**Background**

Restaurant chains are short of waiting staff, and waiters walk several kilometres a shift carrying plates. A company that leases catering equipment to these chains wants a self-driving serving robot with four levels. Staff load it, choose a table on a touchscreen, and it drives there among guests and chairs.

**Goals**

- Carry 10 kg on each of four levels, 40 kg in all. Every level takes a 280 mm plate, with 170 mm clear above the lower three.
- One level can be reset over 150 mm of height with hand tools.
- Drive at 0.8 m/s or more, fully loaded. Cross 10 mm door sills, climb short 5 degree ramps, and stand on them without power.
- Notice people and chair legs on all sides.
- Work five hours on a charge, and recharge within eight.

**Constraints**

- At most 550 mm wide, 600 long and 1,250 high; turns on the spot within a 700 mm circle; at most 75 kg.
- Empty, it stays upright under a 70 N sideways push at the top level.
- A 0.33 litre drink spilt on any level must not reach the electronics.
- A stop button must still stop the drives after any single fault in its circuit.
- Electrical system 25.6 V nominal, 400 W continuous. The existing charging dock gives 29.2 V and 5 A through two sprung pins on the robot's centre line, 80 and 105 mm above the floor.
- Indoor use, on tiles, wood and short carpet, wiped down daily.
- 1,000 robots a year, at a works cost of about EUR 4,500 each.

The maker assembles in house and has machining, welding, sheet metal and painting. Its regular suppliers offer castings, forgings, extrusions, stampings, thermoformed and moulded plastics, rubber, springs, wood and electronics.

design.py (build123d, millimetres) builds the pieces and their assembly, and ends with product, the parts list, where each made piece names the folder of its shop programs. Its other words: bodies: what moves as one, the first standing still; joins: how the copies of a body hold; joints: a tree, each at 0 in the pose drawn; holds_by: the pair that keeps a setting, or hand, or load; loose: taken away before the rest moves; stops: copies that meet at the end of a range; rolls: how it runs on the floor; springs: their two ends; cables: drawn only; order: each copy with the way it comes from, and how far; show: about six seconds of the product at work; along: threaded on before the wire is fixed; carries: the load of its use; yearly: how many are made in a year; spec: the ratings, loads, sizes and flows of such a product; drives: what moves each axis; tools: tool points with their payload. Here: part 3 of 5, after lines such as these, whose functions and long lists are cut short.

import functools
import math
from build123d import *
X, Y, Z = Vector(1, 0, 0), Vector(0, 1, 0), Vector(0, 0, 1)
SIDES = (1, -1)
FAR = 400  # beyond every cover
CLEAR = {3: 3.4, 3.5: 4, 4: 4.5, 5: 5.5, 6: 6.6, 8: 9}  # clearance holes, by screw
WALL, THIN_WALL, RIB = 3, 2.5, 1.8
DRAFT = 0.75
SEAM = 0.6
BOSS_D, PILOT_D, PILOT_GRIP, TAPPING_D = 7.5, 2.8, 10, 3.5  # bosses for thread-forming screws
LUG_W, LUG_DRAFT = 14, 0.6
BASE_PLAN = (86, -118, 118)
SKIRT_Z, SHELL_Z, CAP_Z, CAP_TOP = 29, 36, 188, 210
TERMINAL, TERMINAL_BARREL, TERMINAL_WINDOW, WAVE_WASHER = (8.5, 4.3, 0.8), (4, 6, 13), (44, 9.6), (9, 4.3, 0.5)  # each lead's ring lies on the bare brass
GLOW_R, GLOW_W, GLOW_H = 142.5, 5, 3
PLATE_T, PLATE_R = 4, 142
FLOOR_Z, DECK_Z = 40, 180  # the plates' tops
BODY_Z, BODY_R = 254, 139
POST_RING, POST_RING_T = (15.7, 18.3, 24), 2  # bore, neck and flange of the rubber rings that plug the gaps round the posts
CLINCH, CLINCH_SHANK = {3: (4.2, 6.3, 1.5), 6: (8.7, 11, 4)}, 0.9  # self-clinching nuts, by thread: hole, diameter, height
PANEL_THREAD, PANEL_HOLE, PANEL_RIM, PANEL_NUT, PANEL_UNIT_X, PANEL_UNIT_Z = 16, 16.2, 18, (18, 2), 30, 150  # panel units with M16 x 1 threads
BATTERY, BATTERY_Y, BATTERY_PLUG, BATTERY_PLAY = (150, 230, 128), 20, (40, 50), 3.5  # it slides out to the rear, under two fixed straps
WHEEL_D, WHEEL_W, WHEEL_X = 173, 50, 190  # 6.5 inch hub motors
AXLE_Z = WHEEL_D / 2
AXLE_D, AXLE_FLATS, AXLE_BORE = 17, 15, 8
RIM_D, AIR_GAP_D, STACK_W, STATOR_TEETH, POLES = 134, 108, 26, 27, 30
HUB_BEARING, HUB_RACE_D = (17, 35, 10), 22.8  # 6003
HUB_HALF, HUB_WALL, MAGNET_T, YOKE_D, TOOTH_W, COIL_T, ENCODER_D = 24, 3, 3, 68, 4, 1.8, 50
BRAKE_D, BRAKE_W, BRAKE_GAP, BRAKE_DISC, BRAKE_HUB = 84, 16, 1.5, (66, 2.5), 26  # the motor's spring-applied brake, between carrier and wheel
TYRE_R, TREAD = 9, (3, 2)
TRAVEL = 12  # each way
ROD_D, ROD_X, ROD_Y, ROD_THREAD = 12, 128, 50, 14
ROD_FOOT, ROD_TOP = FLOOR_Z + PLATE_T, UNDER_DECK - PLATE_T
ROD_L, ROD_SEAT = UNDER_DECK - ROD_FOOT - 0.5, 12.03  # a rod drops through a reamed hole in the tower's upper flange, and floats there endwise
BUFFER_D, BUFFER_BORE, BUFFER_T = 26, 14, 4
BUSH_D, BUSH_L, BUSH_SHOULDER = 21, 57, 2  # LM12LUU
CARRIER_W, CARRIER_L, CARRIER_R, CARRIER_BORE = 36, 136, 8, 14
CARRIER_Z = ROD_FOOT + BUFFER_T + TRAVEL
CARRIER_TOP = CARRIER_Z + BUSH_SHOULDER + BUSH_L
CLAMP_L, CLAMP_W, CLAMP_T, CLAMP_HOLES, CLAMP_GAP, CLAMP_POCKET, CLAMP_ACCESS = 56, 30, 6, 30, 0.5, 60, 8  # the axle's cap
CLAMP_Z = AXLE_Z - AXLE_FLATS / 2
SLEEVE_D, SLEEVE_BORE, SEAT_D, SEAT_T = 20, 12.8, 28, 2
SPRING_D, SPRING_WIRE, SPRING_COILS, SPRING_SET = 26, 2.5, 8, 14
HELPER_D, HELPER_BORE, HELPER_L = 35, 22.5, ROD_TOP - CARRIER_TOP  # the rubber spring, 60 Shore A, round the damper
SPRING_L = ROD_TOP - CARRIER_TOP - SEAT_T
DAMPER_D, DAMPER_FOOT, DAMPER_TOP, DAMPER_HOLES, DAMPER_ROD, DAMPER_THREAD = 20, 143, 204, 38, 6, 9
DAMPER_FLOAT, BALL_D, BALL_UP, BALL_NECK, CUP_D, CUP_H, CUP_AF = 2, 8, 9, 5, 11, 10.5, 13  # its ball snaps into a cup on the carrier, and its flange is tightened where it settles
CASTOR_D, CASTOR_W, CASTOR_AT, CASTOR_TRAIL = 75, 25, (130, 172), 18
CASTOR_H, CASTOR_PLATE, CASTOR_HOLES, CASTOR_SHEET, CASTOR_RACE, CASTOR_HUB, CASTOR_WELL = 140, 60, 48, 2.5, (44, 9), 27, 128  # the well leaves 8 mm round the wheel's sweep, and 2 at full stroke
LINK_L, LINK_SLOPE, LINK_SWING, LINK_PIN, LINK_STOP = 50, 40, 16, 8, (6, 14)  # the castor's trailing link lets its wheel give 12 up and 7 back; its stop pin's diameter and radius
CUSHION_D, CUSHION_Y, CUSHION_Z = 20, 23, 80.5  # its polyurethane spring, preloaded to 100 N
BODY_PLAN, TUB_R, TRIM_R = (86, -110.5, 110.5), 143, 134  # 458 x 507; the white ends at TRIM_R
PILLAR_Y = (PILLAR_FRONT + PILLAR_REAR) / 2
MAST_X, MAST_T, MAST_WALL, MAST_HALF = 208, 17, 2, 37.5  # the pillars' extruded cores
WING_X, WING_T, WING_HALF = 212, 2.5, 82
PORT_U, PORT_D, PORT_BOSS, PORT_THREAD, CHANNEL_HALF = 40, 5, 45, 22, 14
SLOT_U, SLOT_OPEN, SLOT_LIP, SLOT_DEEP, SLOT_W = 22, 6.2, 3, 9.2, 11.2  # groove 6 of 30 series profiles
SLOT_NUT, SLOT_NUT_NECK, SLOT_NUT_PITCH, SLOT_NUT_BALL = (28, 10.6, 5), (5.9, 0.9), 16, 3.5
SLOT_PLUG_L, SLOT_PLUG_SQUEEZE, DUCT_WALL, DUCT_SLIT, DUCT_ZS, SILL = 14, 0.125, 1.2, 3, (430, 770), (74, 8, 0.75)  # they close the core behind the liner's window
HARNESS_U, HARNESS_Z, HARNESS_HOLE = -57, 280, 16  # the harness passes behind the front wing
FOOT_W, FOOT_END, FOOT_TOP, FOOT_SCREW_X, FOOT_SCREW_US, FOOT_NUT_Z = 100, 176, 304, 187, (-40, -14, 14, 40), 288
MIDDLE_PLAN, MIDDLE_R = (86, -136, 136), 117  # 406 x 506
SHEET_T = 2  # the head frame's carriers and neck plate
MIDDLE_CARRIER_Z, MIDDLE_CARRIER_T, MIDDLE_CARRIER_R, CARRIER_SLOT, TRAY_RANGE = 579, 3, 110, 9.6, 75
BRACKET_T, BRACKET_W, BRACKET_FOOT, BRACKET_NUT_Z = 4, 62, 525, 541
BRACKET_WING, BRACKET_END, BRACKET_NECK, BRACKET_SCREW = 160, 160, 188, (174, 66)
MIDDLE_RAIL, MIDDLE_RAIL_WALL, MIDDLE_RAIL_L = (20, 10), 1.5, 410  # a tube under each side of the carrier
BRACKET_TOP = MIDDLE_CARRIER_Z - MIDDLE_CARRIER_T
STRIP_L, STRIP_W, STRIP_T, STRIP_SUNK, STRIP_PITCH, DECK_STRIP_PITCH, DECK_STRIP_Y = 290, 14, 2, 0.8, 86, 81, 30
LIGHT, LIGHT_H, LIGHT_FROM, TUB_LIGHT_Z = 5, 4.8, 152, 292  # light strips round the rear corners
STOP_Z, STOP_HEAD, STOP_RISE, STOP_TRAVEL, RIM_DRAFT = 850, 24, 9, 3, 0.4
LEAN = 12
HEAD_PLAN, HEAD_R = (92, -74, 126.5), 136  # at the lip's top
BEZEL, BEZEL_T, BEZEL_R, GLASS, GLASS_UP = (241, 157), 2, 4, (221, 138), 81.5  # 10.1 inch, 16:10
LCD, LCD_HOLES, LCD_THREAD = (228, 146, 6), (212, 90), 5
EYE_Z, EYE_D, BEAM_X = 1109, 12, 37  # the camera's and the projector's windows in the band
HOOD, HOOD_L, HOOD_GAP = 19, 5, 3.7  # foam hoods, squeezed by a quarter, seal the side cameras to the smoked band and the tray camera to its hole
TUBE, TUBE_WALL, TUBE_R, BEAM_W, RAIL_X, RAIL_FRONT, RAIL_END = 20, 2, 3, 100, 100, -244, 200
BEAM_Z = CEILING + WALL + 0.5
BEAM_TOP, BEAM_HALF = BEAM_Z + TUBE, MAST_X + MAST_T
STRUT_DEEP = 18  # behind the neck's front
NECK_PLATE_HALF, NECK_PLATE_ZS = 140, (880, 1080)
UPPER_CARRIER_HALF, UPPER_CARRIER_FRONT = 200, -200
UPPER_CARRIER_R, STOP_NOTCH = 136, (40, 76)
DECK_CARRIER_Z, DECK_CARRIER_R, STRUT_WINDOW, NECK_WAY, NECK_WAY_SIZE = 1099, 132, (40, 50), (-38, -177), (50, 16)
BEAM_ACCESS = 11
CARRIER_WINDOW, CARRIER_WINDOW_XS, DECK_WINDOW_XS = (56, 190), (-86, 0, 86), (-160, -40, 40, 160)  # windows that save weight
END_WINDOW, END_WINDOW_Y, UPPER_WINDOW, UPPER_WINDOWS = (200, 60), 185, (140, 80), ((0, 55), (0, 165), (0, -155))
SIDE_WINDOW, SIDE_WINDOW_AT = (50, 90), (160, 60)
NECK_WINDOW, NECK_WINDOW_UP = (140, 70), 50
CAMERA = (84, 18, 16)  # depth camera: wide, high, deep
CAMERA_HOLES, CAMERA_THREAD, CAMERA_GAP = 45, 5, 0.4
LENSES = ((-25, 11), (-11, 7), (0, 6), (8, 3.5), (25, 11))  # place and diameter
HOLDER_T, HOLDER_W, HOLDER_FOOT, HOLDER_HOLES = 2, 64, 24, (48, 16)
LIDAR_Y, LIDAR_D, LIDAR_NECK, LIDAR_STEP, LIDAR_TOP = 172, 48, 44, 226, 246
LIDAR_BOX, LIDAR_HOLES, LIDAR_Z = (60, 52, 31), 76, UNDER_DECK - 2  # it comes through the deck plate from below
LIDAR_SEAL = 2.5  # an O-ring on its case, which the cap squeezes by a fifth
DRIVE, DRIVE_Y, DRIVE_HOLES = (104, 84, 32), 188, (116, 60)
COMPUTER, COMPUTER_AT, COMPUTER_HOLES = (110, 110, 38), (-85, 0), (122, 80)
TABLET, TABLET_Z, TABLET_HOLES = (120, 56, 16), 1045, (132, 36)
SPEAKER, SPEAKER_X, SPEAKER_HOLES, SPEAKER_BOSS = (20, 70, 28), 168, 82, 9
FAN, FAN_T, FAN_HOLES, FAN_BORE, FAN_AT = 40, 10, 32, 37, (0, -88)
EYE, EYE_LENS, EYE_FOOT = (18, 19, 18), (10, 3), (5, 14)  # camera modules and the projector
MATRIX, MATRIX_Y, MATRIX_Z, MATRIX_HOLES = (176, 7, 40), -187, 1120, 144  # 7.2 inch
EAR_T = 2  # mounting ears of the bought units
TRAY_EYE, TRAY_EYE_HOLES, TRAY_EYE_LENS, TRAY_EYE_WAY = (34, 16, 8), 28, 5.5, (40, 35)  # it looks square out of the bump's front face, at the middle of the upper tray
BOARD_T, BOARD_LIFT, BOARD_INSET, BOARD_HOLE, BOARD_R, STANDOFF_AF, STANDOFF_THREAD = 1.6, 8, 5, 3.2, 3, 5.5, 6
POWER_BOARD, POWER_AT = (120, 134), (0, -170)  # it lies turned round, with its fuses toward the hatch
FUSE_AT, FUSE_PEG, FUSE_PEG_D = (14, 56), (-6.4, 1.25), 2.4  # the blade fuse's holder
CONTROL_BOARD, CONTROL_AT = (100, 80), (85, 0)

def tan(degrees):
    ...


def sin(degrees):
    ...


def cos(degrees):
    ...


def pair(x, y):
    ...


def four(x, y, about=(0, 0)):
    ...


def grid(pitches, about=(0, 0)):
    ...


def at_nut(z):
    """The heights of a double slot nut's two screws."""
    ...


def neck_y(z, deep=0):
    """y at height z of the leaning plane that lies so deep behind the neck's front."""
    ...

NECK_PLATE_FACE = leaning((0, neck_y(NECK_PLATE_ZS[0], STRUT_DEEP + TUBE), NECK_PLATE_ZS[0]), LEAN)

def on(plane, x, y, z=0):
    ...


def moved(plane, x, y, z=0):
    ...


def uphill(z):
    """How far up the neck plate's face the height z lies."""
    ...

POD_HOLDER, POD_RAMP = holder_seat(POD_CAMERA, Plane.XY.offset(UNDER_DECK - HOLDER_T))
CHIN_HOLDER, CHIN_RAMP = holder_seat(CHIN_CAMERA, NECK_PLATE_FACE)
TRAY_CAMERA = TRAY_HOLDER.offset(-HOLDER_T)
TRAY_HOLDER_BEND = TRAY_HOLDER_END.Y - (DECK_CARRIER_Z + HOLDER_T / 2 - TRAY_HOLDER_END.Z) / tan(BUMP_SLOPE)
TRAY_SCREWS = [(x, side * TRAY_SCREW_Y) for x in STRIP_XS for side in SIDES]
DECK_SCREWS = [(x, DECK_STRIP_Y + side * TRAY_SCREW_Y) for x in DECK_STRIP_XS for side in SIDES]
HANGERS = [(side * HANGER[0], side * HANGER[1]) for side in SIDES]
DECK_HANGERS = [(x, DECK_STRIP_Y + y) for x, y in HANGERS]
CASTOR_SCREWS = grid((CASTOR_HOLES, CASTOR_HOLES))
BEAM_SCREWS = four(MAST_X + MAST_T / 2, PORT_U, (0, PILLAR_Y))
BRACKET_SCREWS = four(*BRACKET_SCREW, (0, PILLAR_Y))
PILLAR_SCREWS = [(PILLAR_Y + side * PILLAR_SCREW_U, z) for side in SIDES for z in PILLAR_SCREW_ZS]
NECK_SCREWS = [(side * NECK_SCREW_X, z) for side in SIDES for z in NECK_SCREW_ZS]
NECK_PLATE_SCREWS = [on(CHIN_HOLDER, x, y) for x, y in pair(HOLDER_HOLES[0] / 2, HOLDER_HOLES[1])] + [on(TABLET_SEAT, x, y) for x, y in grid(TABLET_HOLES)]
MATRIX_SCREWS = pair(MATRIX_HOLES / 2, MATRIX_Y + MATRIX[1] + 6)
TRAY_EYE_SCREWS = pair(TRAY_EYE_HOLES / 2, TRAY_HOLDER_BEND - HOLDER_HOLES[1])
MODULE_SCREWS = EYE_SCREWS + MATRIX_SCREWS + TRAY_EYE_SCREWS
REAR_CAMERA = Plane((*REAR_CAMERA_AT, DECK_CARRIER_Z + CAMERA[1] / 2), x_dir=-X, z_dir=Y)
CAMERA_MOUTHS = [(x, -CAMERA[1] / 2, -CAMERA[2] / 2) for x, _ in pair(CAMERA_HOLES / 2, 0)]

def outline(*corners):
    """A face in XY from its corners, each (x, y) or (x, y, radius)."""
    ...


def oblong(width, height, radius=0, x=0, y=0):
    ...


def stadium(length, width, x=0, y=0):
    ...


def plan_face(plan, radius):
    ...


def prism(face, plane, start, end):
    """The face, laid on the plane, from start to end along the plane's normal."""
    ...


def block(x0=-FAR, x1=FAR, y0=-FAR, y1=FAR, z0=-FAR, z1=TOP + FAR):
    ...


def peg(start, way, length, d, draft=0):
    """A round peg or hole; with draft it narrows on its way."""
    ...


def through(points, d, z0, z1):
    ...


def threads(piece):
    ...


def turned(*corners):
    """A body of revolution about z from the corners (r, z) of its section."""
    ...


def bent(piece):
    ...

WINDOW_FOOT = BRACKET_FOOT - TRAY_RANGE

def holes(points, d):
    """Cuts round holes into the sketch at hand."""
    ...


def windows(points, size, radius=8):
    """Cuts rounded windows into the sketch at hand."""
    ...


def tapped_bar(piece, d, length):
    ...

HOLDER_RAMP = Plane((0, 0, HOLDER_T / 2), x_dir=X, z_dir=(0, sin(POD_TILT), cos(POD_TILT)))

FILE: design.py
def ramp_holes(ramp):
    return pair(CAMERA_HOLES / 2, CAMERA[2] / 2 - ramp)


def camera_holder(piece, ramp):
    """A foot, and a ramp that a depth camera lies on."""
    with BuildPart() as holder:
        add(bent(piece))
        add(through(pair(HOLDER_HOLES[0] / 2, HOLDER_HOLES[1]), CLEAR[3], 0, HOLDER_T), mode=Mode.SUBTRACT)
        with BuildSketch(HOLDER_RAMP):
            with Locations(*ramp_holes(ramp)):
                Circle(CLEAR[3] / 2)
        extrude(amount=HOLDER_T, both=True, mode=Mode.SUBTRACT)
    return holder.part


def make_pod_camera_holder():
    return camera_holder("Pod camera holder", POD_RAMP)


def make_chin_camera_holder():
    return camera_holder("Chin camera holder", CHIN_RAMP)


def make_tray_camera_holder():
    with BuildPart() as holder:
        add(bent("Tray camera holder"))
        add(through(TRAY_EYE_SCREWS, CLEAR[3], DECK_CARRIER_Z, DECK_CARRIER_Z + HOLDER_T), mode=Mode.SUBTRACT)
        with BuildSketch(TRAY_CAMERA):
            Circle(EYE_LENS[0] / 2 + 0.25)
            with Locations(*pair(TRAY_EYE_HOLES / 2, 0)):
                Circle(CLEAR[3] / 2)
        extrude(amount=HOLDER_T, mode=Mode.SUBTRACT)
    return holder.part


# ---------------------------------------------------------------- suspension


def make_guide_rod():
    return tapped_bar("Guide rod", ROD_D, ROD_L)


def make_wheel_carrier():
    bores = [(0, side * ROD_Y) for side in SIDES]
    with BuildPart() as carrier:
        with BuildSketch(Plane.XY.offset(CARRIER_Z)):
            RectangleRounded(CARRIER_W, CARRIER_L, CARRIER_R)
            holes(bores, CARRIER_BORE)
        extrude(amount=CARRIER_TOP - CARRIER_Z)
        with BuildSketch(Plane.XY.offset(CARRIER_TOP)):  # H7 seats: each bush slips in on retaining compound, between its shoulder and the spring's sleeve
            with Locations(*bores):
                Circle(BUSH_D / 2)
        extrude(amount=-BUSH_L, mode=Mode.SUBTRACT)
        chamfer(carrier.edges().filter_by(GeomType.CIRCLE).filter_by(lambda edge: edge.radius == BUSH_D / 2).group_by(Axis.Z)[-1], 0.5)
        with BuildSketch(Plane.YZ):  # room for the cap, and the slot that takes the axle by its flats
            with Locations((0, CLAMP_Z + CLAMP_GAP)):
                Rectangle(CLAMP_POCKET, CARRIER_TOP, align=(Align.CENTER, Align.MAX))
            with Locations((0, AXLE_Z)):
                Rectangle(AXLE_D + 0.1, AXLE_FLATS)
        extrude(amount=CARRIER_W, both=True, mode=Mode.SUBTRACT)
        add(threads("Wheel carrier"), mode=Mode.SUBTRACT)
    return carrier.part


def make_axle_cap():
    """Its screws are tightened to 3.5 N m."""
    with BuildPart() as cap:
        with BuildSketch():
            RectangleRounded(CLAMP_W, CLAMP_L, 4)
            holes([(0, side * CLAMP_HOLES / 2) for side in SIDES], CLEAR[6])
        extrude(amount=CLAMP_T)
    return cap.part


SLEEVE_L = ROD_TOP - TRAVEL - CARRIER_TOP


def sleeve_body():
    return turned((0, 0), (SEAT_D / 2, 0), (SEAT_D / 2, SEAT_T), (SLEEVE_D / 2, SEAT_T, 0.8), (SLEEVE_D / 2 - SLEEVE_L * tan(DRAFT), SLEEVE_L, 0.8), (0, SLEEVE_L))


def make_spring_sleeve():
    """Seats and guides the spring, keeps the bush in, and stops the wheel's rise."""
    with BuildPart() as sleeve:
        add(sleeve_body())
        add(peg((0, 0, SLEEVE_L), -Z, SLEEVE_L, SLEEVE_BORE, -DRAFT), mode=Mode.SUBTRACT)
    return sleeve.part


def ring(outer, bore, low, high):
    with BuildPart() as part:
        with BuildSketch(Plane.XY.offset(low)):
            Circle(outer / 2)
            Circle(bore / 2, mode=Mode.SUBTRACT)
        extrude(amount=high - low)
    return part.part


def make_wheel_spring():
    return ring(SPRING_D, SPRING_D - 2 * SPRING_WIRE, 0, SPRING_L)


def make_helper_spring():
    """It hangs from the tower by its wide end, z = 0. The carrier squeezes it by 23% at most."""
    lean = HELPER_L * tan(LUG_DRAFT)
    with BuildPart() as spring:
        add(turned((HELPER_BORE / 2, 0), (HELPER_D / 2, 0), (HELPER_D / 2 - lean, HELPER_L, 1), (HELPER_BORE / 2 + lean, HELPER_L, 1)))
    return spring.part


def make_buffer():
    return ring(BUFFER_D, BUFFER_BORE, 0, BUFFER_T)


def make_post_ring():
    """Its flange lies on the island's floor, z = 0, and its neck is squeezed between floor and post."""
    bore, neck, flange = [d / 2 for d in POST_RING]
    with BuildPart() as seal:
        add(turned((bore, -THIN_WALL), (neck - 0.4, -THIN_WALL), (neck, 0.8 - THIN_WALL), (neck, 0), (flange, 0), (flange, POST_RING_T), (bore, POST_RING_T)))
    return seal.part


def make_linear_bush():
    with BuildPart() as bush:
        with BuildSketch():
            Circle(BUSH_D / 2)
        extrude(amount=BUSH_L)
        chamfer(bush.edges().filter_by(GeomType.CIRCLE), 0.4)
        add([ring(BUSH_D + 1, BUSH_D - 1, z - 0.65, z + 0.65) for z in (6, BUSH_L - 6)], mode=Mode.SUBTRACT)
        Hole(ROD_D / 2 + 0.02)
    return bush.part


def make_damper():
    """An oil damper; the motor above its flange turns its valve."""
    with BuildPart() as damper:
        add(turned((DAMPER_ROD / 2 + 0.05, DAMPER_FOOT), (DAMPER_D / 2, DAMPER_FOOT, 1), (DAMPER_D / 2, DAMPER_TOP, 2), (0, DAMPER_TOP), (0, DECK_Z + 2), (DAMPER_ROD / 2 + 0.05, DECK_Z + 2)))
        with BuildSketch(Plane.XY.offset(DECK_Z)):
            SlotOverall(DAMPER_HOLES + 12, DAMPER_D + 4, rotation=90)
            holes([(0, side * DAMPER_HOLES / 2) for side in SIDES], CLEAR[5])
        extrude(amount=EAR_T)
    return damper.part


def make_damper_rod():
    ball = CARRIER_TOP + BALL_UP
    with BuildPart() as rod:
        with Locations((0, 0, ball)):
            Sphere(BALL_D / 2)
        add([peg((0, 0, ball), Z, BALL_D, BALL_NECK), peg((0, 0, ball + BALL_D), Z, DECK_Z - TRAVEL - ball - BALL_D, DAMPER_ROD)])
    return rod.part


def make_damper_cup():
    """Its hexagon stands on z = 0; four slits let the ball in."""
    with BuildPart() as cup:
        add(peg((0, 0, -DAMPER_THREAD), Z, DAMPER_THREAD, DAMPER_ROD))
        chamfer(cup.edges().group_by(Axis.Z)[0], 0.6)
        with BuildSketch():
            RegularPolygon(CUP_AF / 2, 6, major_radius=False)
        extrude(amount=3)
        add(peg((0, 0, 0), Z, CUP_H + 0.5, CUP_D))
        with Locations((0, 0, BALL_UP)):
            Sphere(BALL_D / 2 + 0.02, mode=Mode.SUBTRACT)
        add(peg((0, 0, CUP_H + 0.5), -Z, 1, BALL_D, 30), mode=Mode.SUBTRACT)
        with BuildSketch(Plane.XY.offset(3)):
            Rectangle(CUP_AF, 1)
            Rectangle(1, CUP_AF)
        extrude(amount=CUP_H, mode=Mode.SUBTRACT)
    return cup.part


# ---------------------------------------------------------------- hub motor and castor, bought
# The hub motor's axis is z

AXLE_END = ROD_X - CARRIER_W / 2 - WHEEL_X
BEARING_ZS = (1 - HUB_HALF, HUB_HALF - HUB_WALL - 1 - HUB_BEARING[2])
MAGNET_D_OUT = AIR_GAP_D + 1 + 2 * MAGNET_T


def make_hub_axle():
    radius, inner, outer = AXLE_D / 2, BEARING_ZS[0] + HUB_BEARING[2], BEARING_ZS[1]
    with BuildPart() as axle:
        add(turned((0, AXLE_END), (radius - 0.5, AXLE_END), (radius, AXLE_END + 0.5), (radius, inner), (radius + 2.5, inner), (radius + 2.5, outer), (radius, outer), (radius, outer + HUB_BEARING[2]), (0, outer + HUB_BEARING[2])))
        add([block(side * AXLE_FLATS / 2, side * AXLE_D, -AXLE_D, AXLE_D, AXLE_END, AXLE_END + CARRIER_W) for side in SIDES], mode=Mode.SUBTRACT)
        add([peg((0, 0, AXLE_END), Z, -AXLE_END - 2, AXLE_BORE), peg((0, 0, -6), Y, AXLE_D, AXLE_BORE - 2)], mode=Mode.SUBTRACT)
    return axle.part


def make_hub_stator():
    with BuildPart() as stator:
        with BuildSketch():
            Circle(AIR_GAP_D / 2)
            Circle(AIR_GAP_D / 2 - 2, mode=Mode.SUBTRACT)
            with PolarLocations(AIR_GAP_D / 2, STATOR_TEETH, 180 / STATOR_TEETH):
                Rectangle(8, 2, mode=Mode.SUBTRACT)
            with PolarLocations((AIR_GAP_D + YOKE_D) / 4 - 1, STATOR_TEETH):
                Rectangle((AIR_GAP_D - YOKE_D) / 2, TOOTH_W)
            Circle(YOKE_D / 2)
            Circle(YOKE_D / 2 - 6, mode=Mode.SUBTRACT)
        extrude(amount=STACK_W / 2, both=True)
        add(ring(YOKE_D - 2, AXLE_D + 5, -2, 2))
    return stator.part


def make_hub_winding():
    """A coil on each tooth."""
    with BuildPart() as coil:
        with BuildSketch(Plane.YZ.offset(YOKE_D / 2 + 1)):
            RectangleRounded(TOOTH_W + 2 * COIL_T, STACK_W + 4 * COIL_T, 3)
            Rectangle(TOOTH_W, STACK_W, mode=Mode.SUBTRACT)
        extrude(amount=(AIR_GAP_D - YOKE_D) / 2 - 4)
    with BuildPart() as winding:
        with PolarLocations(0, STATOR_TEETH):
            add(coil.part)
        add(ring(YOKE_D + 8, YOKE_D + 4, -STACK_W / 2 - 2 * COIL_T - 1, -STACK_W / 2 - COIL_T))  # the links between the coils
    return winding.part


def make_hub_encoder():
    """The board with the Hall sensors and the encoder's head."""
    with BuildPart() as encoder:
        add(ring(ENCODER_D, AXLE_D + 5, -11.6, -10))
        with Locations((0, 0, -10)):
            with PolarLocations(ENCODER_D / 2 - 4, 3):
                Box(4, 6, 3, align=(Align.CENTER, Align.CENTER, Align.MIN))
    return encoder.part


def make_hub_magnets():
    with BuildPart() as magnets:
        with BuildSketch():
            Circle(MAGNET_D_OUT / 2)
            Circle(MAGNET_D_OUT / 2 - MAGNET_T, mode=Mode.SUBTRACT)
            with PolarLocations(MAGNET_D_OUT / 2 - MAGNET_T, POLES):
                Rectangle(2 * MAGNET_T - 1, 1, mode=Mode.SUBTRACT)
        extrude(amount=STACK_W / 2, both=True)
    return magnets.part


def make_hub_rotor():
    seat, inside, bore = HUB_BEARING[1] / 2, HUB_HALF - HUB_WALL, MAGNET_D_OUT / 2
    with BuildPart() as rotor:
        add(turned((0, inside), (seat - 2, inside), (seat - 2, inside - 1), (seat, inside - 1), (seat, BEARING_ZS[1]), (seat + 4, BEARING_ZS[1]), (seat + 4, inside), (bore, inside, 2),
                   (bore, -inside), (RIM_D / 2, -inside), (RIM_D / 2, HUB_HALF, 2), (0, HUB_HALF)))
    return rotor.part


def make_hub_cover():
    seat, inside, shaft = HUB_BEARING[1] / 2, HUB_WALL - HUB_HALF, AXLE_D / 2 + 0.3
    with BuildPart() as cover:
        add(turned((shaft, -HUB_HALF - 2), (seat + 4, -HUB_HALF - 2), (seat + 6, -HUB_HALF), (RIM_D / 2, -HUB_HALF, 2), (RIM_D / 2, inside), (seat + 4, inside), (seat + 4, BEARING_ZS[0] + HUB_BEARING[2]),
                   (seat, BEARING_ZS[0] + HUB_BEARING[2]), (seat, BEARING_ZS[0]), (seat - 2, BEARING_ZS[0]), (seat - 2, -HUB_HALF), (shaft, -HUB_HALF)))
    return cover.part


BRAKE_Z = AXLE_END + CARRIER_W + BRAKE_GAP
DISC_Z = BRAKE_Z + BRAKE_W - HUB_WALL - BRAKE_DISC[1]


def make_hub_brake():
    """Keyed to the axle. Its springs clamp the disc, and its coil frees it."""
    with BuildPart() as brake:
        add(ring(BRAKE_D, AXLE_D, BRAKE_Z, BRAKE_Z + BRAKE_W))
        chamfer(brake.edges().filter_by(GeomType.CIRCLE).filter_by(lambda edge: edge.radius == BRAKE_D / 2), 1)
        add([peg((0, 0, DISC_Z - 0.1), Z, BRAKE_DISC[1] + 0.2, BRAKE_DISC[0] + 2), peg((0, 0, DISC_Z), Z, BRAKE_W, BRAKE_HUB + 0.6)], mode=Mode.SUBTRACT)
    return brake.part


def make_hub_brake_disc():
    """It is splined to the motor's cover."""
    with BuildPart() as disc:
        add([ring(BRAKE_DISC[0], AXLE_D + 0.6, DISC_Z, DISC_Z + BRAKE_DISC[1]), ring(BRAKE_HUB, AXLE_D + 0.6, DISC_Z, -HUB_HALF - 2)])
    return disc.part


def make_hub_tyre():
    with BuildPart() as tyre:
        add(turned((RIM_D / 2, -WHEEL_W / 2), (WHEEL_D / 2, -WHEEL_W / 2, TYRE_R), (WHEEL_D / 2, WHEEL_W / 2, TYRE_R), (RIM_D / 2, WHEEL_W / 2)))
        add([ring(WHEEL_D + 1, WHEEL_D - 2 * TREAD[1], z - TREAD[0] / 2, z + TREAD[0] / 2) for z in (-WHEEL_W / 6, WHEEL_W / 6)], mode=Mode.SUBTRACT)
    return tyre.part


def make_hub_inner_ring():
    return ring(HUB_RACE_D, HUB_BEARING[0], 0, HUB_BEARING[2])


def make_hub_outer_ring():
    return ring(HUB_BEARING[1], HUB_RACE_D + 0.1, 0, HUB_BEARING[2])


# A castor's origin is on the floor under its swivel, and its wheel trails toward +y.
RACE_Z = CASTOR_H - CASTOR_SHEET - CASTOR_RACE[1]
CROWN_UNDER = RACE_Z - 0.1 - CASTOR_SHEET
CASTOR_AXLE = Plane((0, CASTOR_TRAIL, CASTOR_D / 2), x_dir=Y, z_dir=X)
LINK_PIVOT = moved(CASTOR_AXLE, -LINK_L * cos(LINK_SLOPE), LINK_L * sin(LINK_SLOPE))
LINK_HALF = CASTOR_HUB / 2 + 0.3


def make_castor_plate():
    with BuildPart() as top:
        with BuildSketch(Plane.XY.offset(CASTOR_H)):
            RectangleRounded(CASTOR_PLATE, CASTOR_PLATE, 6)
            holes(CASTOR_SCREWS, 6.3)
        extrude(amount=-CASTOR_SHEET)
        add([peg((0, 0, RACE_Z), Z, CASTOR_RACE[1], CASTOR_RACE[0]), peg((0, 0, RACE_Z), -Z, 3, 10), peg((0, 0, RACE_Z - 3), -Z, 3, 24)])  # ball race and king pin
    return top.part


def castor_pin(plane, d):
    """A pin across the link, with a head at each end."""
    outside = LINK_HALF + CASTOR_SHEET + 0.1
    return [peg(on(plane, 0, 0, -outside), X, 2 * outside, d)] + [peg(on(plane, 0, 0, side * outside), X * side, 1.8, d + 3) for side in SIDES]


def make_castor_fork():
    """It swivels under the plate, and carries the link's pivot and stop pin."""
    half, crown, (_, y, z) = LINK_HALF - 0.1, CROWN_UNDER + CASTOR_SHEET, LINK_PIVOT.origin
    end = CUSHION_Y + CUSHION_D / 2 + 2
    with BuildPart() as fork:
        add(prism(outline((y - 9, crown), (y - 9, z - 9, 8), (y + 9, z - 9, 8), (y + 9, z + 26, 10), (end, crown - 8), (end, crown)), Plane.YZ, -half, half))
        add(block(CASTOR_SHEET - half, half - CASTOR_SHEET, z0=0, z1=CROWN_UNDER), mode=Mode.SUBTRACT)
        add(peg((0, 0, crown), -Z, CASTOR_SHEET, CASTOR_RACE[0]))
        add(peg((0, 0, crown), -Z, CASTOR_SHEET, 10.1), mode=Mode.SUBTRACT)
        add(castor_pin(LINK_PIVOT, LINK_PIN) + castor_pin(moved(LINK_PIVOT, 0, LINK_STOP[1]), LINK_STOP[0]))
    return fork.part


def make_castor_link():
    """It carries the wheel, and its back the spring. The ends of two slots meet the fork's stop pin."""
    (_, y, z), axle, outside = LINK_PIVOT.origin, CASTOR_D / 2, LINK_HALF + CASTOR_SHEET
    top, back = z + LINK_STOP[1] + 7, CUSHION_D / 2 + 3
    side = outline((y - 9, top, 5), (y - 9, z - 5, 8), (CASTOR_TRAIL - 2, axle - 12, 8), (CASTOR_TRAIL + 13, axle - 7, 8), (CUSHION_Y + back, CUSHION_Z), (y + 18, CUSHION_Z), (y + 11, top, 5))
    with BuildPart() as link:
        add(prism(side, Plane.YZ, -outside, outside))
        add([block(-LINK_HALF, LINK_HALF, z1=CUSHION_Z - CASTOR_SHEET), block(-LINK_HALF, LINK_HALF, y1=CUSHION_Y - back)], mode=Mode.SUBTRACT)
        with BuildSketch(LINK_PIVOT):
            Circle(LINK_PIN / 2 + 0.05)
            SlotArc(Edge.make_circle(LINK_STOP[1], start_angle=90 - LINK_SWING, end_angle=90), LINK_STOP[0] + 0.04)
        extrude(amount=outside, both=True, mode=Mode.SUBTRACT)
        add(castor_pin(CASTOR_AXLE, LINK_PIN) + [peg(on(CASTOR_AXLE, 0, 0, -LINK_HALF), X, 2 * LINK_HALF, LINK_PIN)])
    return link.part


def make_castor_spring():
    return ring(CUSHION_D, 8.5, 0, CROWN_UNDER - CUSHION_Z)


def make_castor_wheel():
    rim, half = CASTOR_D / 2, CASTOR_W / 2
    side = [(4.05, CASTOR_HUB / 2), (11, CASTOR_HUB / 2), (12, 4), (rim - 10, 4), (rim - 9, half), (rim, half, 6)]
    with BuildPart() as wheel:
        add(turned(*side, *[(c[0], -c[1], *c[2:]) for c in side[::-1]]))
    return wheel.part


# ---------------------------------------------------------------- pillars' cores, tray carriers and head frame


def core_section():
    """The extrusion: two T-slots, a channel for the middle tray's lead, two screw ports and two wings."""
    back, middle, chamber = MAST_X + MAST_T, MAST_X + MAST_T / 2, SLOT_U + SLOT_W / 2 + MAST_WALL
    with BuildSketch() as section:
        with Locations((middle, 0)):
            Rectangle(MAST_T, 2 * MAST_HALF)
            Rectangle(2 * (PORT_BOSS - PORT_U), 2 * PORT_BOSS)
        with Locations((WING_X + WING_T / 2, 0)):
            Rectangle(WING_T, 2 * WING_HALF)
        add(oblong(MAST_T, 2 * CHANNEL_HALF, 1, middle - MAST_WALL), mode=Mode.SUBTRACT)
        for side in SIDES:
            add(oblong(SLOT_DEEP - SLOT_LIP, SLOT_W, 0, MAST_X + (SLOT_DEEP + SLOT_LIP) / 2, side * SLOT_U), mode=Mode.SUBTRACT)
            add(oblong(2 * SLOT_LIP + 1, SLOT_OPEN, 0, MAST_X, side * SLOT_U), mode=Mode.SUBTRACT)
            hollow = [(MAST_X + MAST_WALL, chamber), (MAST_X + SLOT_DEEP + MAST_WALL, chamber), (MAST_X + SLOT_DEEP + MAST_WALL, CHANNEL_HALF + MAST_WALL),
                      (back - MAST_WALL, CHANNEL_HALF + MAST_WALL), (back - MAST_WALL, MAST_HALF - MAST_WALL), (MAST_X + MAST_WALL, MAST_HALF - MAST_WALL)]
            add(outline(*[(x, side * u, 1) for x, u in hollow]), mode=Mode.SUBTRACT)
        holes([(middle, side * PORT_U) for side in SIDES], PORT_D)
    return section.face()


CORE_HOLES = [(y - PILLAR_Y, z, CLEAR[TAPPING_D]) for y, z in PILLAR_SCREWS] + [(side * HARNESS_U, HARNESS_Z, HARNESS_HOLE) for side in SIDES]


def make_pillar_core():
    """Drawn about y = 0, on the left."""
    with BuildPart() as core:
        extrude(Plane.XY.offset(BODY_Z) * core_section(), amount=BEAM_Z - BODY_Z, dir=Z)
        add([peg((WING_X, u, z), X, WING_T, d) for u, z, d in CORE_HOLES] + threads("Pillar core"), mode=Mode.SUBTRACT)
    return core.part


def make_pillar_foot():
    with BuildPart() as foot:
        add(bent("Pillar foot"))
        add(through([(FOOT_SCREW_X, u) for u in FOOT_SCREW_US], CLEAR[4], BODY_Z, BODY_Z + PLATE_T), mode=Mode.SUBTRACT)
        add([peg((MAST_X, side * SLOT_U, z), -X, PLATE_T, CLEAR[5]) for side in SIDES for z in at_nut(FOOT_NUT_Z)], mode=Mode.SUBTRACT)
    return foot.part


def make_tray_bracket():
    with BuildPart() as bracket:
        add(bent("Tray bracket"))
        neck, wing = BRACKET_W / 2, BRACKET_WING / 2
        half = [(FAR, neck), (BRACKET_NECK, neck, 4), (BRACKET_NECK, wing, 4), (BRACKET_END, wing, 4)]
        add(prism(outline(*half, *[(c[0], -c[1], *c[2:]) for c in half[::-1]]), Plane.XY, BRACKET_FOOT, BRACKET_TOP), mode=Mode.INTERSECT)
        add([peg((MAST_X, side * SLOT_U, z), -X, BRACKET_T, CLEAR[5]) for side in SIDES for z in at_nut(BRACKET_NUT_Z)], mode=Mode.SUBTRACT)
        add(through(four(*BRACKET_SCREW)[:2], CLINCH[6][0], BRACKET_TOP - BRACKET_T, BRACKET_TOP), mode=Mode.SUBTRACT)
    return bracket.part


def make_middle_carrier():
    with BuildPart() as carrier:
        with BuildSketch(Plane.XY.offset(MIDDLE_CARRIER_Z)):
            add(plan_face(MIDDLE_PLAN, MIDDLE_CARRIER_R))
            windows([(x, 0) for x in CARRIER_WINDOW_XS], CARRIER_WINDOW)
            windows([(0, side * END_WINDOW_Y) for side in SIDES], END_WINDOW)
            holes(TRAY_SCREWS + HANGERS, CLEAR[4])
            with Locations(*BRACKET_SCREWS):  # slots take up the play in the pillars' distance
                SlotOverall(CARRIER_SLOT, CLEAR[6], mode=Mode.SUBTRACT)
        extrude(amount=-MIDDLE_CARRIER_T)
    return carrier.part


def tube(width, height, plane, start, end, wall=TUBE_WALL):
    with BuildPart() as length:
        with BuildSketch(plane.offset(start)):
            RectangleRounded(width, height, TUBE_R)
            RectangleRounded(width - 2 * wall, height - 2 * wall, TUBE_R - wall, mode=Mode.SUBTRACT)
        extrude(amount=end - start)
    return length.part


def make_middle_rail():
    """Welded from below to the edge of a bracket's wing."""
    return tube(*MIDDLE_RAIL, Plane.XZ, -MIDDLE_RAIL_L / 2, MIDDLE_RAIL_L / 2, MIDDLE_RAIL_WALL)


BEAM_HOLES = [(x, y - PILLAR_Y) for x, y in BEAM_SCREWS]
TRAY_RAIL_L = PILLAR_Y - BEAM_W / 2 - RAIL_FRONT
DECK_RAIL_FRONT = neck_y(DECK_CARRIER_Z, STRUT_DEEP) - TUBE_WALL
STRUT_L = (DECK_CARRIER_Z - BEAM_TOP) / cos(LEAN)


def make_cross_beam():
    """Its screws bear on the lower wall, and are reached through the upper."""
    with BuildPart() as beam:
        add(tube(BEAM_W, TUBE, Plane.YZ, -BEAM_HALF, BEAM_HALF))
        add(through(BEAM_HOLES, CLEAR[6], -TUBE, 0) + through(BEAM_HOLES, BEAM_ACCESS, 0, TUBE), mode=Mode.SUBTRACT)
    return beam.part


def make_tray_rail():
    return tube(TUBE, TUBE, Plane.XZ, -TRAY_RAIL_L, 0)


def make_deck_rail():
    return tube(TUBE, TUBE, Plane.XZ, DECK_RAIL_FRONT - RAIL_END, 0)


def make_neck_strut():
    """Drawn upright; both ends are mitred by the neck's lean."""
    mitre = Plane((0, 0, 0), x_dir=X, z_dir=(0, -sin(LEAN), cos(LEAN)))
    with BuildPart() as strut:
        add(tube(TUBE, TUBE, Plane.XY, -TUBE, STRUT_L + TUBE))
        split(bisect_by=mitre, keep=Keep.TOP)
        split(bisect_by=mitre.offset(STRUT_L * cos(LEAN)), keep=Keep.BOTTOM)
    return strut.part


def make_upper_carrier():
    with BuildPart() as carrier:
        with BuildSketch(Plane.XY.offset(BEAM_TOP)):
            add(plan_face(BODY_PLAN, UPPER_CARRIER_R))
            add(oblong(2 * UPPER_CARRIER_HALF, FAR - UPPER_CARRIER_FRONT, y=(FAR + UPPER_CARRIER_FRONT) / 2), mode=Mode.INTERSECT)
            windows([(0, BODY_PLAN[2] + UPPER_CARRIER_R)], STOP_NOTCH)
            windows(UPPER_WINDOWS, UPPER_WINDOW)
            windows(pair(*SIDE_WINDOW_AT), SIDE_WINDOW)
            holes(TRAY_SCREWS + HANGERS, CLEAR[4])
        extrude(amount=SHEET_T)
    return carrier.part


def make_neck_plate():
    """Drawn flat; its face is z = 0."""
    height = uphill(NECK_PLATE_ZS[1])
    middle = NECK_PLATE_FACE.offset(-SHEET_T / 2)
    with BuildPart() as neck:
        with BuildSketch():
            add(oblong(2 * NECK_PLATE_HALF, height, 5, y=height / 2))
            windows([(0, NECK_WINDOW_UP)], NECK_WINDOW)
            holes([tuple(middle.to_local_coords(Vector(x, neck_y(z, STRUT_DEEP + TUBE + SHEET_T / 2), z)))[:2] for x, z in NECK_SCREWS], CLEAR[4])
            holes([tuple(NECK_PLATE_FACE.to_local_coords(p))[:2] for p in NECK_PLATE_SCREWS], CLINCH[3][0])
        extrude(amount=-SHEET_T)
    return neck.part


def make_deck_carrier():
    with BuildPart() as carrier:
        with BuildSketch(Plane.XY.offset(DECK_CARRIER_Z)):
            add(plan_face(HEAD_PLAN, DECK_CARRIER_R))
            windows(pair(RAIL_X, DECK_RAIL_FRONT + STRUT_WINDOW[1] / 2 - 4), STRUT_WINDOW, 4)
            windows([(x, DECK_STRIP_Y) for x in DECK_WINDOW_XS], CARRIER_WINDOW)
            windows([NECK_WAY], NECK_WAY_SIZE, 6)
            holes(DECK_SCREWS + DECK_HANGERS, CLEAR[4])
            holes([tuple(on(REAR_CAMERA, *mouth))[:2] for mouth in CAMERA_MOUTHS], CLEAR[3])
            windows([(0, TRAY_HOLDER_BEND - HOLDER_T + TRAY_EYE_WAY[1] / 2)], TRAY_EYE_WAY, 1)
            holes(MODULE_SCREWS, CLINCH[3][0])
        extrude(amount=-SHEET_T)
    return carrier.part


# ---------------------------------------------------------------- boards and bought electrics


def board(size):
    with BuildPart() as laminate:
        with BuildSketch():
            RectangleRounded(*size, BOARD_R)
            holes(grid([side - 2 * BOARD_INSET for side in size]), BOARD_HOLE)
        extrude(amount=BOARD_T)
    return laminate.part


def make_power_board():
    with BuildPart() as power:
        add(board(POWER_BOARD))
        with Locations(Vector(FUSE_AT) + Vector(FUSE_PEG)):
            Hole(FUSE_PEG_D / 2, 2 * BOARD_T)
    return power.part


def make_control_board():
    return board(CONTROL_BOARD)


def cased(size, screws, screw, fins=0):
    """A unit's case on z = 0, with ears for its screws, and cooling grooves in its top."""
    width, depth, height = size
    reach = [2 * max(abs(p[k]) for p in screws) + 2.5 * screw for k in range(2)]
    with BuildPart() as case:
        with BuildSketch():
            RectangleRounded(width, depth, 3)
        extrude(amount=height)
        with BuildSketch():
            RectangleRounded(*reach, screw)
            holes(screws, CLEAR[screw])
        extrude(amount=EAR_T)
        if fins:
            with BuildSketch(Plane.XY.offset(height)):
                with GridLocations(width / (fins + 1), 0, fins, 1):
                    Rectangle(width / (fins + 1) - 2, depth)
            extrude(amount=-height / 4, mode=Mode.SUBTRACT)
    return case.part


def make_battery():
    width, depth, height = BATTERY
    with BuildPart() as battery:
        Box(width, depth, height, align=(Align.CENTER, Align.CENTER, Align.MIN))
        fillet(battery.edges(), 6)
        with Locations(*[(x, depth / 2, z) for x, z in pair(*BATTERY_PLUG)]):  # its sockets for power and CAN face the rear
            Box(24, 8, 12)
    return battery.part


def make_servo_drive():
    return cased(DRIVE, grid(DRIVE_HOLES), 4, fins=12)


def make_navigation_computer():
    return cased(COMPUTER, grid(COMPUTER_HOLES), 4, fins=14)


def make_screen_computer():
    return cased(TABLET, grid(TABLET_HOLES), 3, fins=14)

def make_lidar():
    height, step, top = LIDAR_BOX[2], LIDAR_STEP - LIDAR_Z, LIDAR_TOP - LIDAR_Z
    with BuildPart() as lidar:
        add(cased(LIDAR_BOX, pair(LIDAR_HOLES / 2, 0), 4))
        add(turned((0, height), (LIDAR_D / 2, height), (LIDAR_D / 2, step, 1), (LIDAR_NECK / 2, step), (LIDAR_NECK / 2, top, 2), (0, top)))
    return lidar.part


def make_depth_camera():
    width, height, depth = CAMERA
    with BuildPart() as camera:
        with BuildSketch():
            SlotOverall(width, height)
        extrude(amount=-depth)
        chamfer(camera.edges().group_by(Axis.Z)[0], 3.5)
        for x, d in LENSES:
            add(ring(d, 0.6 * d, -1, 0).moved(Pos(x, 0)), mode=Mode.SUBTRACT)
        add([peg(mouth, Y, CAMERA_THREAD, 3) for mouth in CAMERA_MOUTHS], mode=Mode.SUBTRACT)
    return camera.part


def eye(lens):
    """A module that stands on a foot and looks toward -y."""
    width, depth, height = EYE
    with BuildPart() as module:
        Box(width, depth, height, align=(Align.CENTER, Align.CENTER, Align.MIN))
        with BuildSketch():
            add(oblong(width, EYE_FOOT[1] + 4, 2, y=EYE_FOOT[1] / 2 + 2))
            holes(pair(*EYE_FOOT), CLEAR[3])
        extrude(amount=EAR_T)
        add(prism(lens, Plane((0, -depth / 2, EYE_Z - DECK_CARRIER_Z), x_dir=X, z_dir=-Y), 0, EYE_LENS[1]))
    return module.part


def make_camera_module():
    return eye(Face(Wire.make_circle(EYE_LENS[0] / 2)))


def make_lens_hood():
    with BuildPart() as hood:
        with BuildSketch():
            RectangleRounded(HOOD, HOOD, 1)
            Circle(EYE_LENS[0] / 2, mode=Mode.SUBTRACT)
        extrude(amount=HOOD_L)
    return hood.part


def make_projector():
    return eye(oblong(EYE_LENS[0], EYE_LENS[0], 2))


def make_tray_camera():
    """Its front lies on z = 0, with a tapped hole each side of the lens."""
    with BuildPart() as camera:
        with BuildSketch():
            RectangleRounded(*TRAY_EYE[:2], 2)
        extrude(amount=-TRAY_EYE[2])
        add(peg((0, 0, 0), Z, TRAY_EYE_LENS, EYE_LENS[0]))
        add(through(pair(TRAY_EYE_HOLES / 2, 0), 3, -CAMERA_THREAD, 0), mode=Mode.SUBTRACT)
    return camera.part


def make_dot_matrix():
    width, depth, height = MATRIX
    with BuildPart() as matrix:
        add(block(-width / 2, width / 2, MATRIX_Y, MATRIX_Y + depth, MATRIX_Z, MATRIX_Z + height))
        for x, y in MATRIX_SCREWS:
            add([block(x - 6, x + 6, MATRIX_Y + depth - EAR_T, MATRIX_Y + depth, DECK_CARRIER_Z, MATRIX_Z), block(x - 6, x + 6, MATRIX_Y + depth, y + 5, DECK_CARRIER_Z, DECK_CARRIER_Z + EAR_T)])
        add(through(MATRIX_SCREWS, CLEAR[3], DECK_CARRIER_Z, MATRIX_Z), mode=Mode.SUBTRACT)
    return matrix.part


def make_touchscreen():
    """The glass stands in the bezel; the panel behind it has four tapped holes."""
    with BuildPart() as screen:
        with BuildSketch():
            RectangleRounded(*LCD[:2], 1)
        extrude(amount=-LCD[2])
        with BuildSketch():
            RectangleRounded(*GLASS, 1)
        extrude(amount=BEZEL_T)
        add(through(grid(LCD_HOLES), 3, -LCD[2], LCD_THREAD - LCD[2]), mode=Mode.SUBTRACT)
    return screen.part


def make_speaker():
    """It faces +x; its ears lie on z = 0."""
    depth, width, height = SPEAKER
    with BuildPart() as speaker:
        add(block(-depth / 2, depth / 2, -width / 2, width / 2, -SPEAKER_BOSS + 1, height - SPEAKER_BOSS + 1))
        with BuildSketch():
            SlotOverall(SPEAKER_HOLES + 10, 10, rotation=90)
            holes([(0, side * SPEAKER_HOLES / 2) for side in SIDES], CLEAR[TAPPING_D])
        extrude(amount=EAR_T)
        add(prism(stadium(width - 16, height - 6, y=height / 2 - SPEAKER_BOSS + 1), Plane.YZ, depth / 2 - 2, depth / 2), mode=Mode.SUBTRACT)
    return speaker.part


def make_fan():
    """Air flows toward -z."""
    with BuildPart() as fan:
        with BuildSketch():
            RectangleRounded(FAN, FAN, 3)
            holes([(0, 0)], FAN_BORE)
            holes(grid((FAN_HOLES, FAN_HOLES)), CLEAR[3])
        extrude(amount=FAN_T)
        with BuildSketch():
            with PolarLocations(FAN_BORE / 4, 3):
                Rectangle(FAN_BORE / 2 + 1, 3)
        extrude(amount=2)
        add(peg((0, 0, 0), Z, FAN_T - 0.5, FAN / 2))
        with PolarLocations(0, 7):
            with Locations(Location((FAN / 4 + 3, 0, FAN_T / 2 + 1), (35, 0, 0))):
                Box(8, 8, 0.8)
    return fan.part


def corner_light(plan, radius):
    """A strip as it lies round the left rear corner."""
    with BuildPart() as strip:
        with BuildSketch():
            add(plan_face(plan, radius))
            add(plan_face(plan, radius - LIGHT), mode=Mode.SUBTRACT)
            add(oblong(FAR, FAR, 0, plan[0] + SEAM / 2 + FAR / 2, LIGHT_FROM + SEAM / 2 + FAR / 2), mode=Mode.INTERSECT)
        extrude(amount=LIGHT_H / 2, both=True)
    return strip.part


def make_corner_light():
    return corner_light(BODY_PLAN, TUB_R)


def make_middle_light():
    return corner_light(MIDDLE_PLAN, MIDDLE_R)


def make_underglow():
    with BuildPart() as strip:
        with BuildSketch(Plane.XY.offset(SKIRT_Z)):
            add(plan_face(BASE_PLAN, GLOW_R))
            add(plan_face(BASE_PLAN, GLOW_R - GLOW_W), mode=Mode.SUBTRACT)
        extrude(amount=-GLOW_H)
    return strip.part


# The power button
PANEL_PUSH_BUTTON_BARREL = 16  # barrel thread, major diameter
PANEL_PUSH_BUTTON_HEAD = 18  # head diameter
PANEL_PUSH_BUTTON_HEAD_H = 2  # head height
PANEL_PUSH_BUTTON_BUTTON = 12  # button diameter
PANEL_PUSH_BUTTON_RAISE = 0.3  # how far the button stands above the head
PANEL_PUSH_BUTTON_TRAVEL = 2.5  # button travel
PANEL_PUSH_BUTTON_THREAD_L = 15  # threaded length behind the panel's front
PANEL_PUSH_BUTTON_DEPTH = 26  # depth behind the panel's front, without the tabs
PANEL_PUSH_BUTTON_TABS = [[-4.0, 0], [0, 0], [4.0, 0]]  # tabs' places, x and y
PANEL_PUSH_BUTTON_TAB_L = 7  # tab length
PANEL_PUSH_BUTTON_NUT = 18  # nut across flats
PANEL_PUSH_BUTTON_PANEL = 2  # panel thickness for which the nut is drawn
PANEL_PUSH_BUTTON_RING = []  # diameter of the light ring, on lit sizes


def make_panel_push_button_body():
    with BuildPart() as body:
        with Locations((0, 0, PANEL_PUSH_BUTTON_HEAD_H / 2)):
            Cylinder(PANEL_PUSH_BUTTON_HEAD / 2, PANEL_PUSH_BUTTON_HEAD_H)
        chamfer(body.edges().sort_by(Axis.Z)[-1], 0.8)
        with Locations((0, 0, -PANEL_PUSH_BUTTON_THREAD_L / 2)):
            Cylinder(PANEL_PUSH_BUTTON_BARREL / 2, PANEL_PUSH_BUTTON_THREAD_L)
        with Locations((0, 0, -PANEL_PUSH_BUTTON_DEPTH / 2)):
            Cylinder(PANEL_PUSH_BUTTON_BARREL / 2 - 1, PANEL_PUSH_BUTTON_DEPTH)  # plastic switch block
        with Locations(*[(x, y, -PANEL_PUSH_BUTTON_DEPTH - PANEL_PUSH_BUTTON_TAB_L / 2) for x, y in PANEL_PUSH_BUTTON_TABS]):
            Box(0.5, 2.2 if PANEL_PUSH_BUTTON_BARREL < 14 else 2.8, PANEL_PUSH_BUTTON_TAB_L)
        with Locations(*[Location((x, y, -PANEL_PUSH_BUTTON_DEPTH - PANEL_PUSH_BUTTON_TAB_L + 2), (0, 90, 0)) for x, y in PANEL_PUSH_BUTTON_TABS]):
            Cylinder(0.6, 1, mode=Mode.SUBTRACT)
        for ring in PANEL_PUSH_BUTTON_RING:  # light ring round the button
            with Locations((0, 0, PANEL_PUSH_BUTTON_HEAD_H)):
                Cylinder(ring / 2, 0.5, mode=Mode.SUBTRACT)
        with Locations((0, 0, PANEL_PUSH_BUTTON_HEAD_H - 2.6 - PANEL_PUSH_BUTTON_TRAVEL)):
            Cylinder(PANEL_PUSH_BUTTON_BUTTON / 2 + 0.1, 9, align=(Align.CENTER, Align.CENTER, Align.MIN), mode=Mode.SUBTRACT)
    return body.part


def make_panel_push_button_button():
    with BuildPart() as button:
        with Locations((0, 0, PANEL_PUSH_BUTTON_HEAD_H - 2.5)):
            Cylinder(PANEL_PUSH_BUTTON_BUTTON / 2, 2.5 + PANEL_PUSH_BUTTON_RAISE, align=(Align.CENTER, Align.CENTER, Align.MIN))
        fillet(button.edges().sort_by(Axis.Z)[-1], 0.25)
    return button.part


def make_panel_push_button_nut():
    with BuildPart() as nut:
        with BuildSketch(Plane.XY.offset(-PANEL_PUSH_BUTTON_PANEL)):
            RegularPolygon(PANEL_PUSH_BUTTON_NUT / 2, 6, major_radius=False)
            Circle(PANEL_PUSH_BUTTON_BARREL / 2 + 0.04, mode=Mode.SUBTRACT)
        extrude(amount=-3)
    return nut.part


# Panel units: the stop switch's rim bears on z = 0, and its thread passes through the panel toward -z.
PANEL_THREAD_L, STOP_L = 15, 28
SOCKET_FLANGE, SOCKET_THREAD_L, SOCKET_L = (19, 2.5), 11.5, 12  # GX16


def make_charge_socket():
    """Its flange lies behind the panel, on z = 0; the nut and the charger's plug screw onto the thread in front."""
    with BuildPart() as socket:
        add([peg((0, 0, SOCKET_THREAD_L), -Z, SOCKET_THREAD_L + 7.5, PANEL_THREAD), peg((0, 0, 0), -Z, SOCKET_FLANGE[1], SOCKET_FLANGE[0])])
        add(peg((0, 0, SOCKET_THREAD_L), -Z, 10, 13.2), mode=Mode.SUBTRACT)
        add(through(pair(3.8, 0), 2, -SOCKET_L, SOCKET_THREAD_L - 2))
    return socket.part


def make_stop_switch():
    with BuildPart() as switch:
        add(turned((0, 1), (PANEL_RIM / 2, 1, 0.5), (PANEL_RIM / 2, 0), (PANEL_THREAD / 2, 0), (PANEL_THREAD / 2, -PANEL_THREAD_L),
                   (PANEL_THREAD / 2 - 1, -PANEL_THREAD_L), (PANEL_THREAD / 2 - 1, -STOP_L), (0, -STOP_L)))
        add(peg((0, 0, 1), -Z, 10, 10.1), mode=Mode.SUBTRACT)
    return switch.part


def make_stop_knob():
    under = 1 + STOP_TRAVEL
    with BuildPart() as knob:
        add(turned((0, STOP_TRAVEL - 9), (5, STOP_TRAVEL - 9), (5, under), (STOP_HEAD / 2, under), (STOP_HEAD / 2, STOP_RISE, 3), (0, STOP_RISE)))
    return knob.part


# ---------------------------------------------------------------- standard parts

HEADS = {"ISO4762": {3: (5.5, 3, 2.5), 4: (7, 4, 3), 5: (8.5, 5, 4), 6: (10, 6, 5), 8: (13, 8, 6)},  # diameter, height, key
         "ISO7380": {3: (5.7, 1.65, 2), 4: (7.6, 2.2, 2.5), 5: (9.5, 2.75, 3), 6: (10.5, 3.3, 4)},
         "FLANGED": {3: (6.9, 1.65, 2), 4: (9.4, 2.2, 2.5)},
         "TAPPING": {TAPPING_D: (6.6, 2.9, 2.5)}}


@functools.cache
def make_screw(kind, d, length):
    across, high, key = HEADS[kind][d]
    tip = [(0.1 * d, -length), (d / 2, 0.8 * d - length)] if kind == "TAPPING" else [(0.38 * d, -length), (d / 2, 0.12 * d - length)]
    crown = {"ISO4762": [(0.5, 0.9), (0.45, 1)], "ISO7380": [(0.5, 0.15), (0.45, 0.4), (0.2, 1)], "FLANGED": [(0.5, 0.35), (0.38, 0.35), (0.3, 0.75), (0.2, 1)], "TAPPING": [(0.5, 0.58), (0.34, 1)]}[kind]
    with BuildPart() as screw:
        add(turned((0, -length), *tip, (d / 2, 0), (across / 2, 0), *[(r * across, z * high) for r, z in crown], (0, high)))
        with BuildSketch(Plane.XY.offset(high)):
            RegularPolygon(key / 2, 6, major_radius=False)
        extrude(amount=-0.55 * high, mode=Mode.SUBTRACT)
    return screw.part


def make_panel_nut():
    with BuildPart() as nut:
        with BuildSketch():
            RegularPolygon(PANEL_NUT[0] / 2, 6, major_radius=False)
            holes([(0, 0)], PANEL_THREAD)
        extrude(amount=-PANEL_NUT[1])
    return nut.part


def make_standoff():
    with BuildPart() as standoff:
        with BuildSketch():
            RegularPolygon(STANDOFF_AF / 2, 6, major_radius=False)
        extrude(amount=BOARD_LIFT)
        add(peg((0, 0, 0), -Z, STANDOFF_THREAD, 3))
        add(peg((0, 0, BOARD_LIFT), -Z, STANDOFF_THREAD, 3), mode=Mode.SUBTRACT)
    return standoff.part


HEXAGON_STANDOFF_MALE_M = 4  # both threads, major diameter
HEXAGON_STANDOFF_MALE_PITCH = 0.7  # thread pitch
HEXAGON_STANDOFF_MALE_L = 40  # length of the hexagon, the height that it gives
HEXAGON_STANDOFF_MALE_STUD = 8  # stud length
HEXAGON_STANDOFF_MALE_AF = 7  # width across flats
HEXAGON_STANDOFF_MALE_DEPTH = 8  # female thread depth


def make_hexagon_standoff_male_standoff():
    up, down = (Align.CENTER, Align.CENTER, Align.MIN), (Align.CENTER, Align.CENTER, Align.MAX)
    with BuildPart() as standoff:
        Cylinder(0.59 * HEXAGON_STANDOFF_MALE_AF, HEXAGON_STANDOFF_MALE_L, align=up)
        chamfer(standoff.edges().filter_by(GeomType.CIRCLE), 0.08 * HEXAGON_STANDOFF_MALE_AF)  # turned ends, which cut the hexagon's corners
        with BuildSketch():
            RegularPolygon(HEXAGON_STANDOFF_MALE_AF / 2, 6, major_radius=False, rotation=30)
        extrude(amount=HEXAGON_STANDOFF_MALE_L, mode=Mode.INTERSECT)
        with Locations((0, 0, HEXAGON_STANDOFF_MALE_L)):
            Cylinder(HEXAGON_STANDOFF_MALE_M / 2, HEXAGON_STANDOFF_MALE_DEPTH, align=down, mode=Mode.SUBTRACT)  # female thread, at its major diameter
        Cylinder(HEXAGON_STANDOFF_MALE_M / 2 - 0.65 * HEXAGON_STANDOFF_MALE_PITCH, 1.5 * HEXAGON_STANDOFF_MALE_PITCH, align=down)  # undercut
        with Locations((0, 0, -1.5 * HEXAGON_STANDOFF_MALE_PITCH)):
            Cylinder(HEXAGON_STANDOFF_MALE_M / 2, HEXAGON_STANDOFF_MALE_STUD - 1.5 * HEXAGON_STANDOFF_MALE_PITCH, align=down)  # stud
        chamfer(standoff.edges().group_by(Axis.Z)[0], 0.6 * HEXAGON_STANDOFF_MALE_PITCH)
    return standoff.part


def make_slot_nut():
    """Its shoulders lie on z = 0, and the groove runs along x. A sprung ball bears on the groove's floor, so the nut stays where it is put."""
    length, width, depth = SLOT_NUT
    neck, rise = SLOT_NUT_NECK
    half = [(neck / 2, rise), (neck / 2, 0), (width / 2, 0), (width / 2, 1.8 - depth), (width / 2 - 1.8, -depth)]
    with BuildPart() as nut:
        add(prism(outline(*half, *[(-u, z) for u, z in half[::-1]]), Plane.YZ, -length / 2, length / 2))
        with Locations(*pair(SLOT_NUT_PITCH / 2, 0)):
            Hole(2.5, 2 * depth)
        with Locations((0, 0, SLOT_LIP - SLOT_DEEP + SLOT_NUT_BALL / 2)):
            Sphere(SLOT_NUT_BALL / 2)
    return nut.part


def make_slot_plug():
    """It lies in its groove like a nut, and is squeezed by an eighth of its width."""
    neck, foot = SLOT_OPEN / 2 / (1 - SLOT_PLUG_SQUEEZE), SLOT_W / 2 / (1 - SLOT_PLUG_SQUEEZE)
    half = [(neck, SLOT_LIP), (neck, 0), (foot, 0), (foot, SLOT_LIP - SLOT_DEEP)]
    with BuildPart() as plug:
        add(prism(outline(*half, *[(-u, z) for u, z in half[::-1]]), Plane.YZ, -SLOT_PLUG_L / 2, SLOT_PLUG_L / 2))
    return plug.part


def make_cable_duct():
    """It fills a core's channel flush; the tray's lead leaves through its slit."""
    deep, wide = MAST_T - MAST_WALL - 0.1, 2 * CHANNEL_HALF - 0.2
    with BuildPart() as duct:
        with BuildSketch(Plane.XY.offset(DUCT_ZS[0])):
            with Locations((MAST_X + 0.1 + deep / 2, 0)):
                RectangleRounded(deep, wide, DUCT_WALL)
                Rectangle(deep - 2 * DUCT_WALL, wide - 2 * DUCT_WALL, mode=Mode.SUBTRACT)
            with Locations((MAST_X, 0)):
                Rectangle(deep, DUCT_SLIT, mode=Mode.SUBTRACT)
        extrude(amount=DUCT_ZS[1] - DUCT_ZS[0])
    return duct.part


def make_window_seal():
    """Between core and liner, under the window: what runs down the core comes out on the liner's face."""
    width, height, thickness = SILL
    with BuildPart() as seal:
        with BuildSketch(Plane.YZ.offset(MAST_X)):
            with Locations((0, WINDOW_FOOT - height / 2 - 0.5)):
                Rectangle(width, height)
        extrude(amount=-thickness)
    return seal.part


def make_lidar_seal():
    with BuildPart() as seal:
        Torus((LIDAR_D + LIDAR_SEAL) / 2, LIDAR_SEAL / 2)
    return seal.part


def make_ring_terminal():
    """Its ring lies on z = 0, and the wire leaves along +x."""
    across, bore, thickness = TERMINAL
    d, start, end = TERMINAL_BARREL
    with BuildPart() as terminal:
        with BuildSketch():
            Circle(across / 2)
            Rectangle(start + 2, d - 1, align=(Align.MIN, Align.CENTER))
            Circle(bore / 2, mode=Mode.SUBTRACT)
        extrude(amount=thickness)
        add(peg((start, 0, d / 2 + 0.1), X, end - start, d))
        add(peg((start, 0, d / 2 + 0.1), X, end - start, d - 2 * thickness), mode=Mode.SUBTRACT)
    return terminal.part


def make_wave_washer():
    return ring(*WAVE_WASHER[:2], 0, WAVE_WASHER[2])
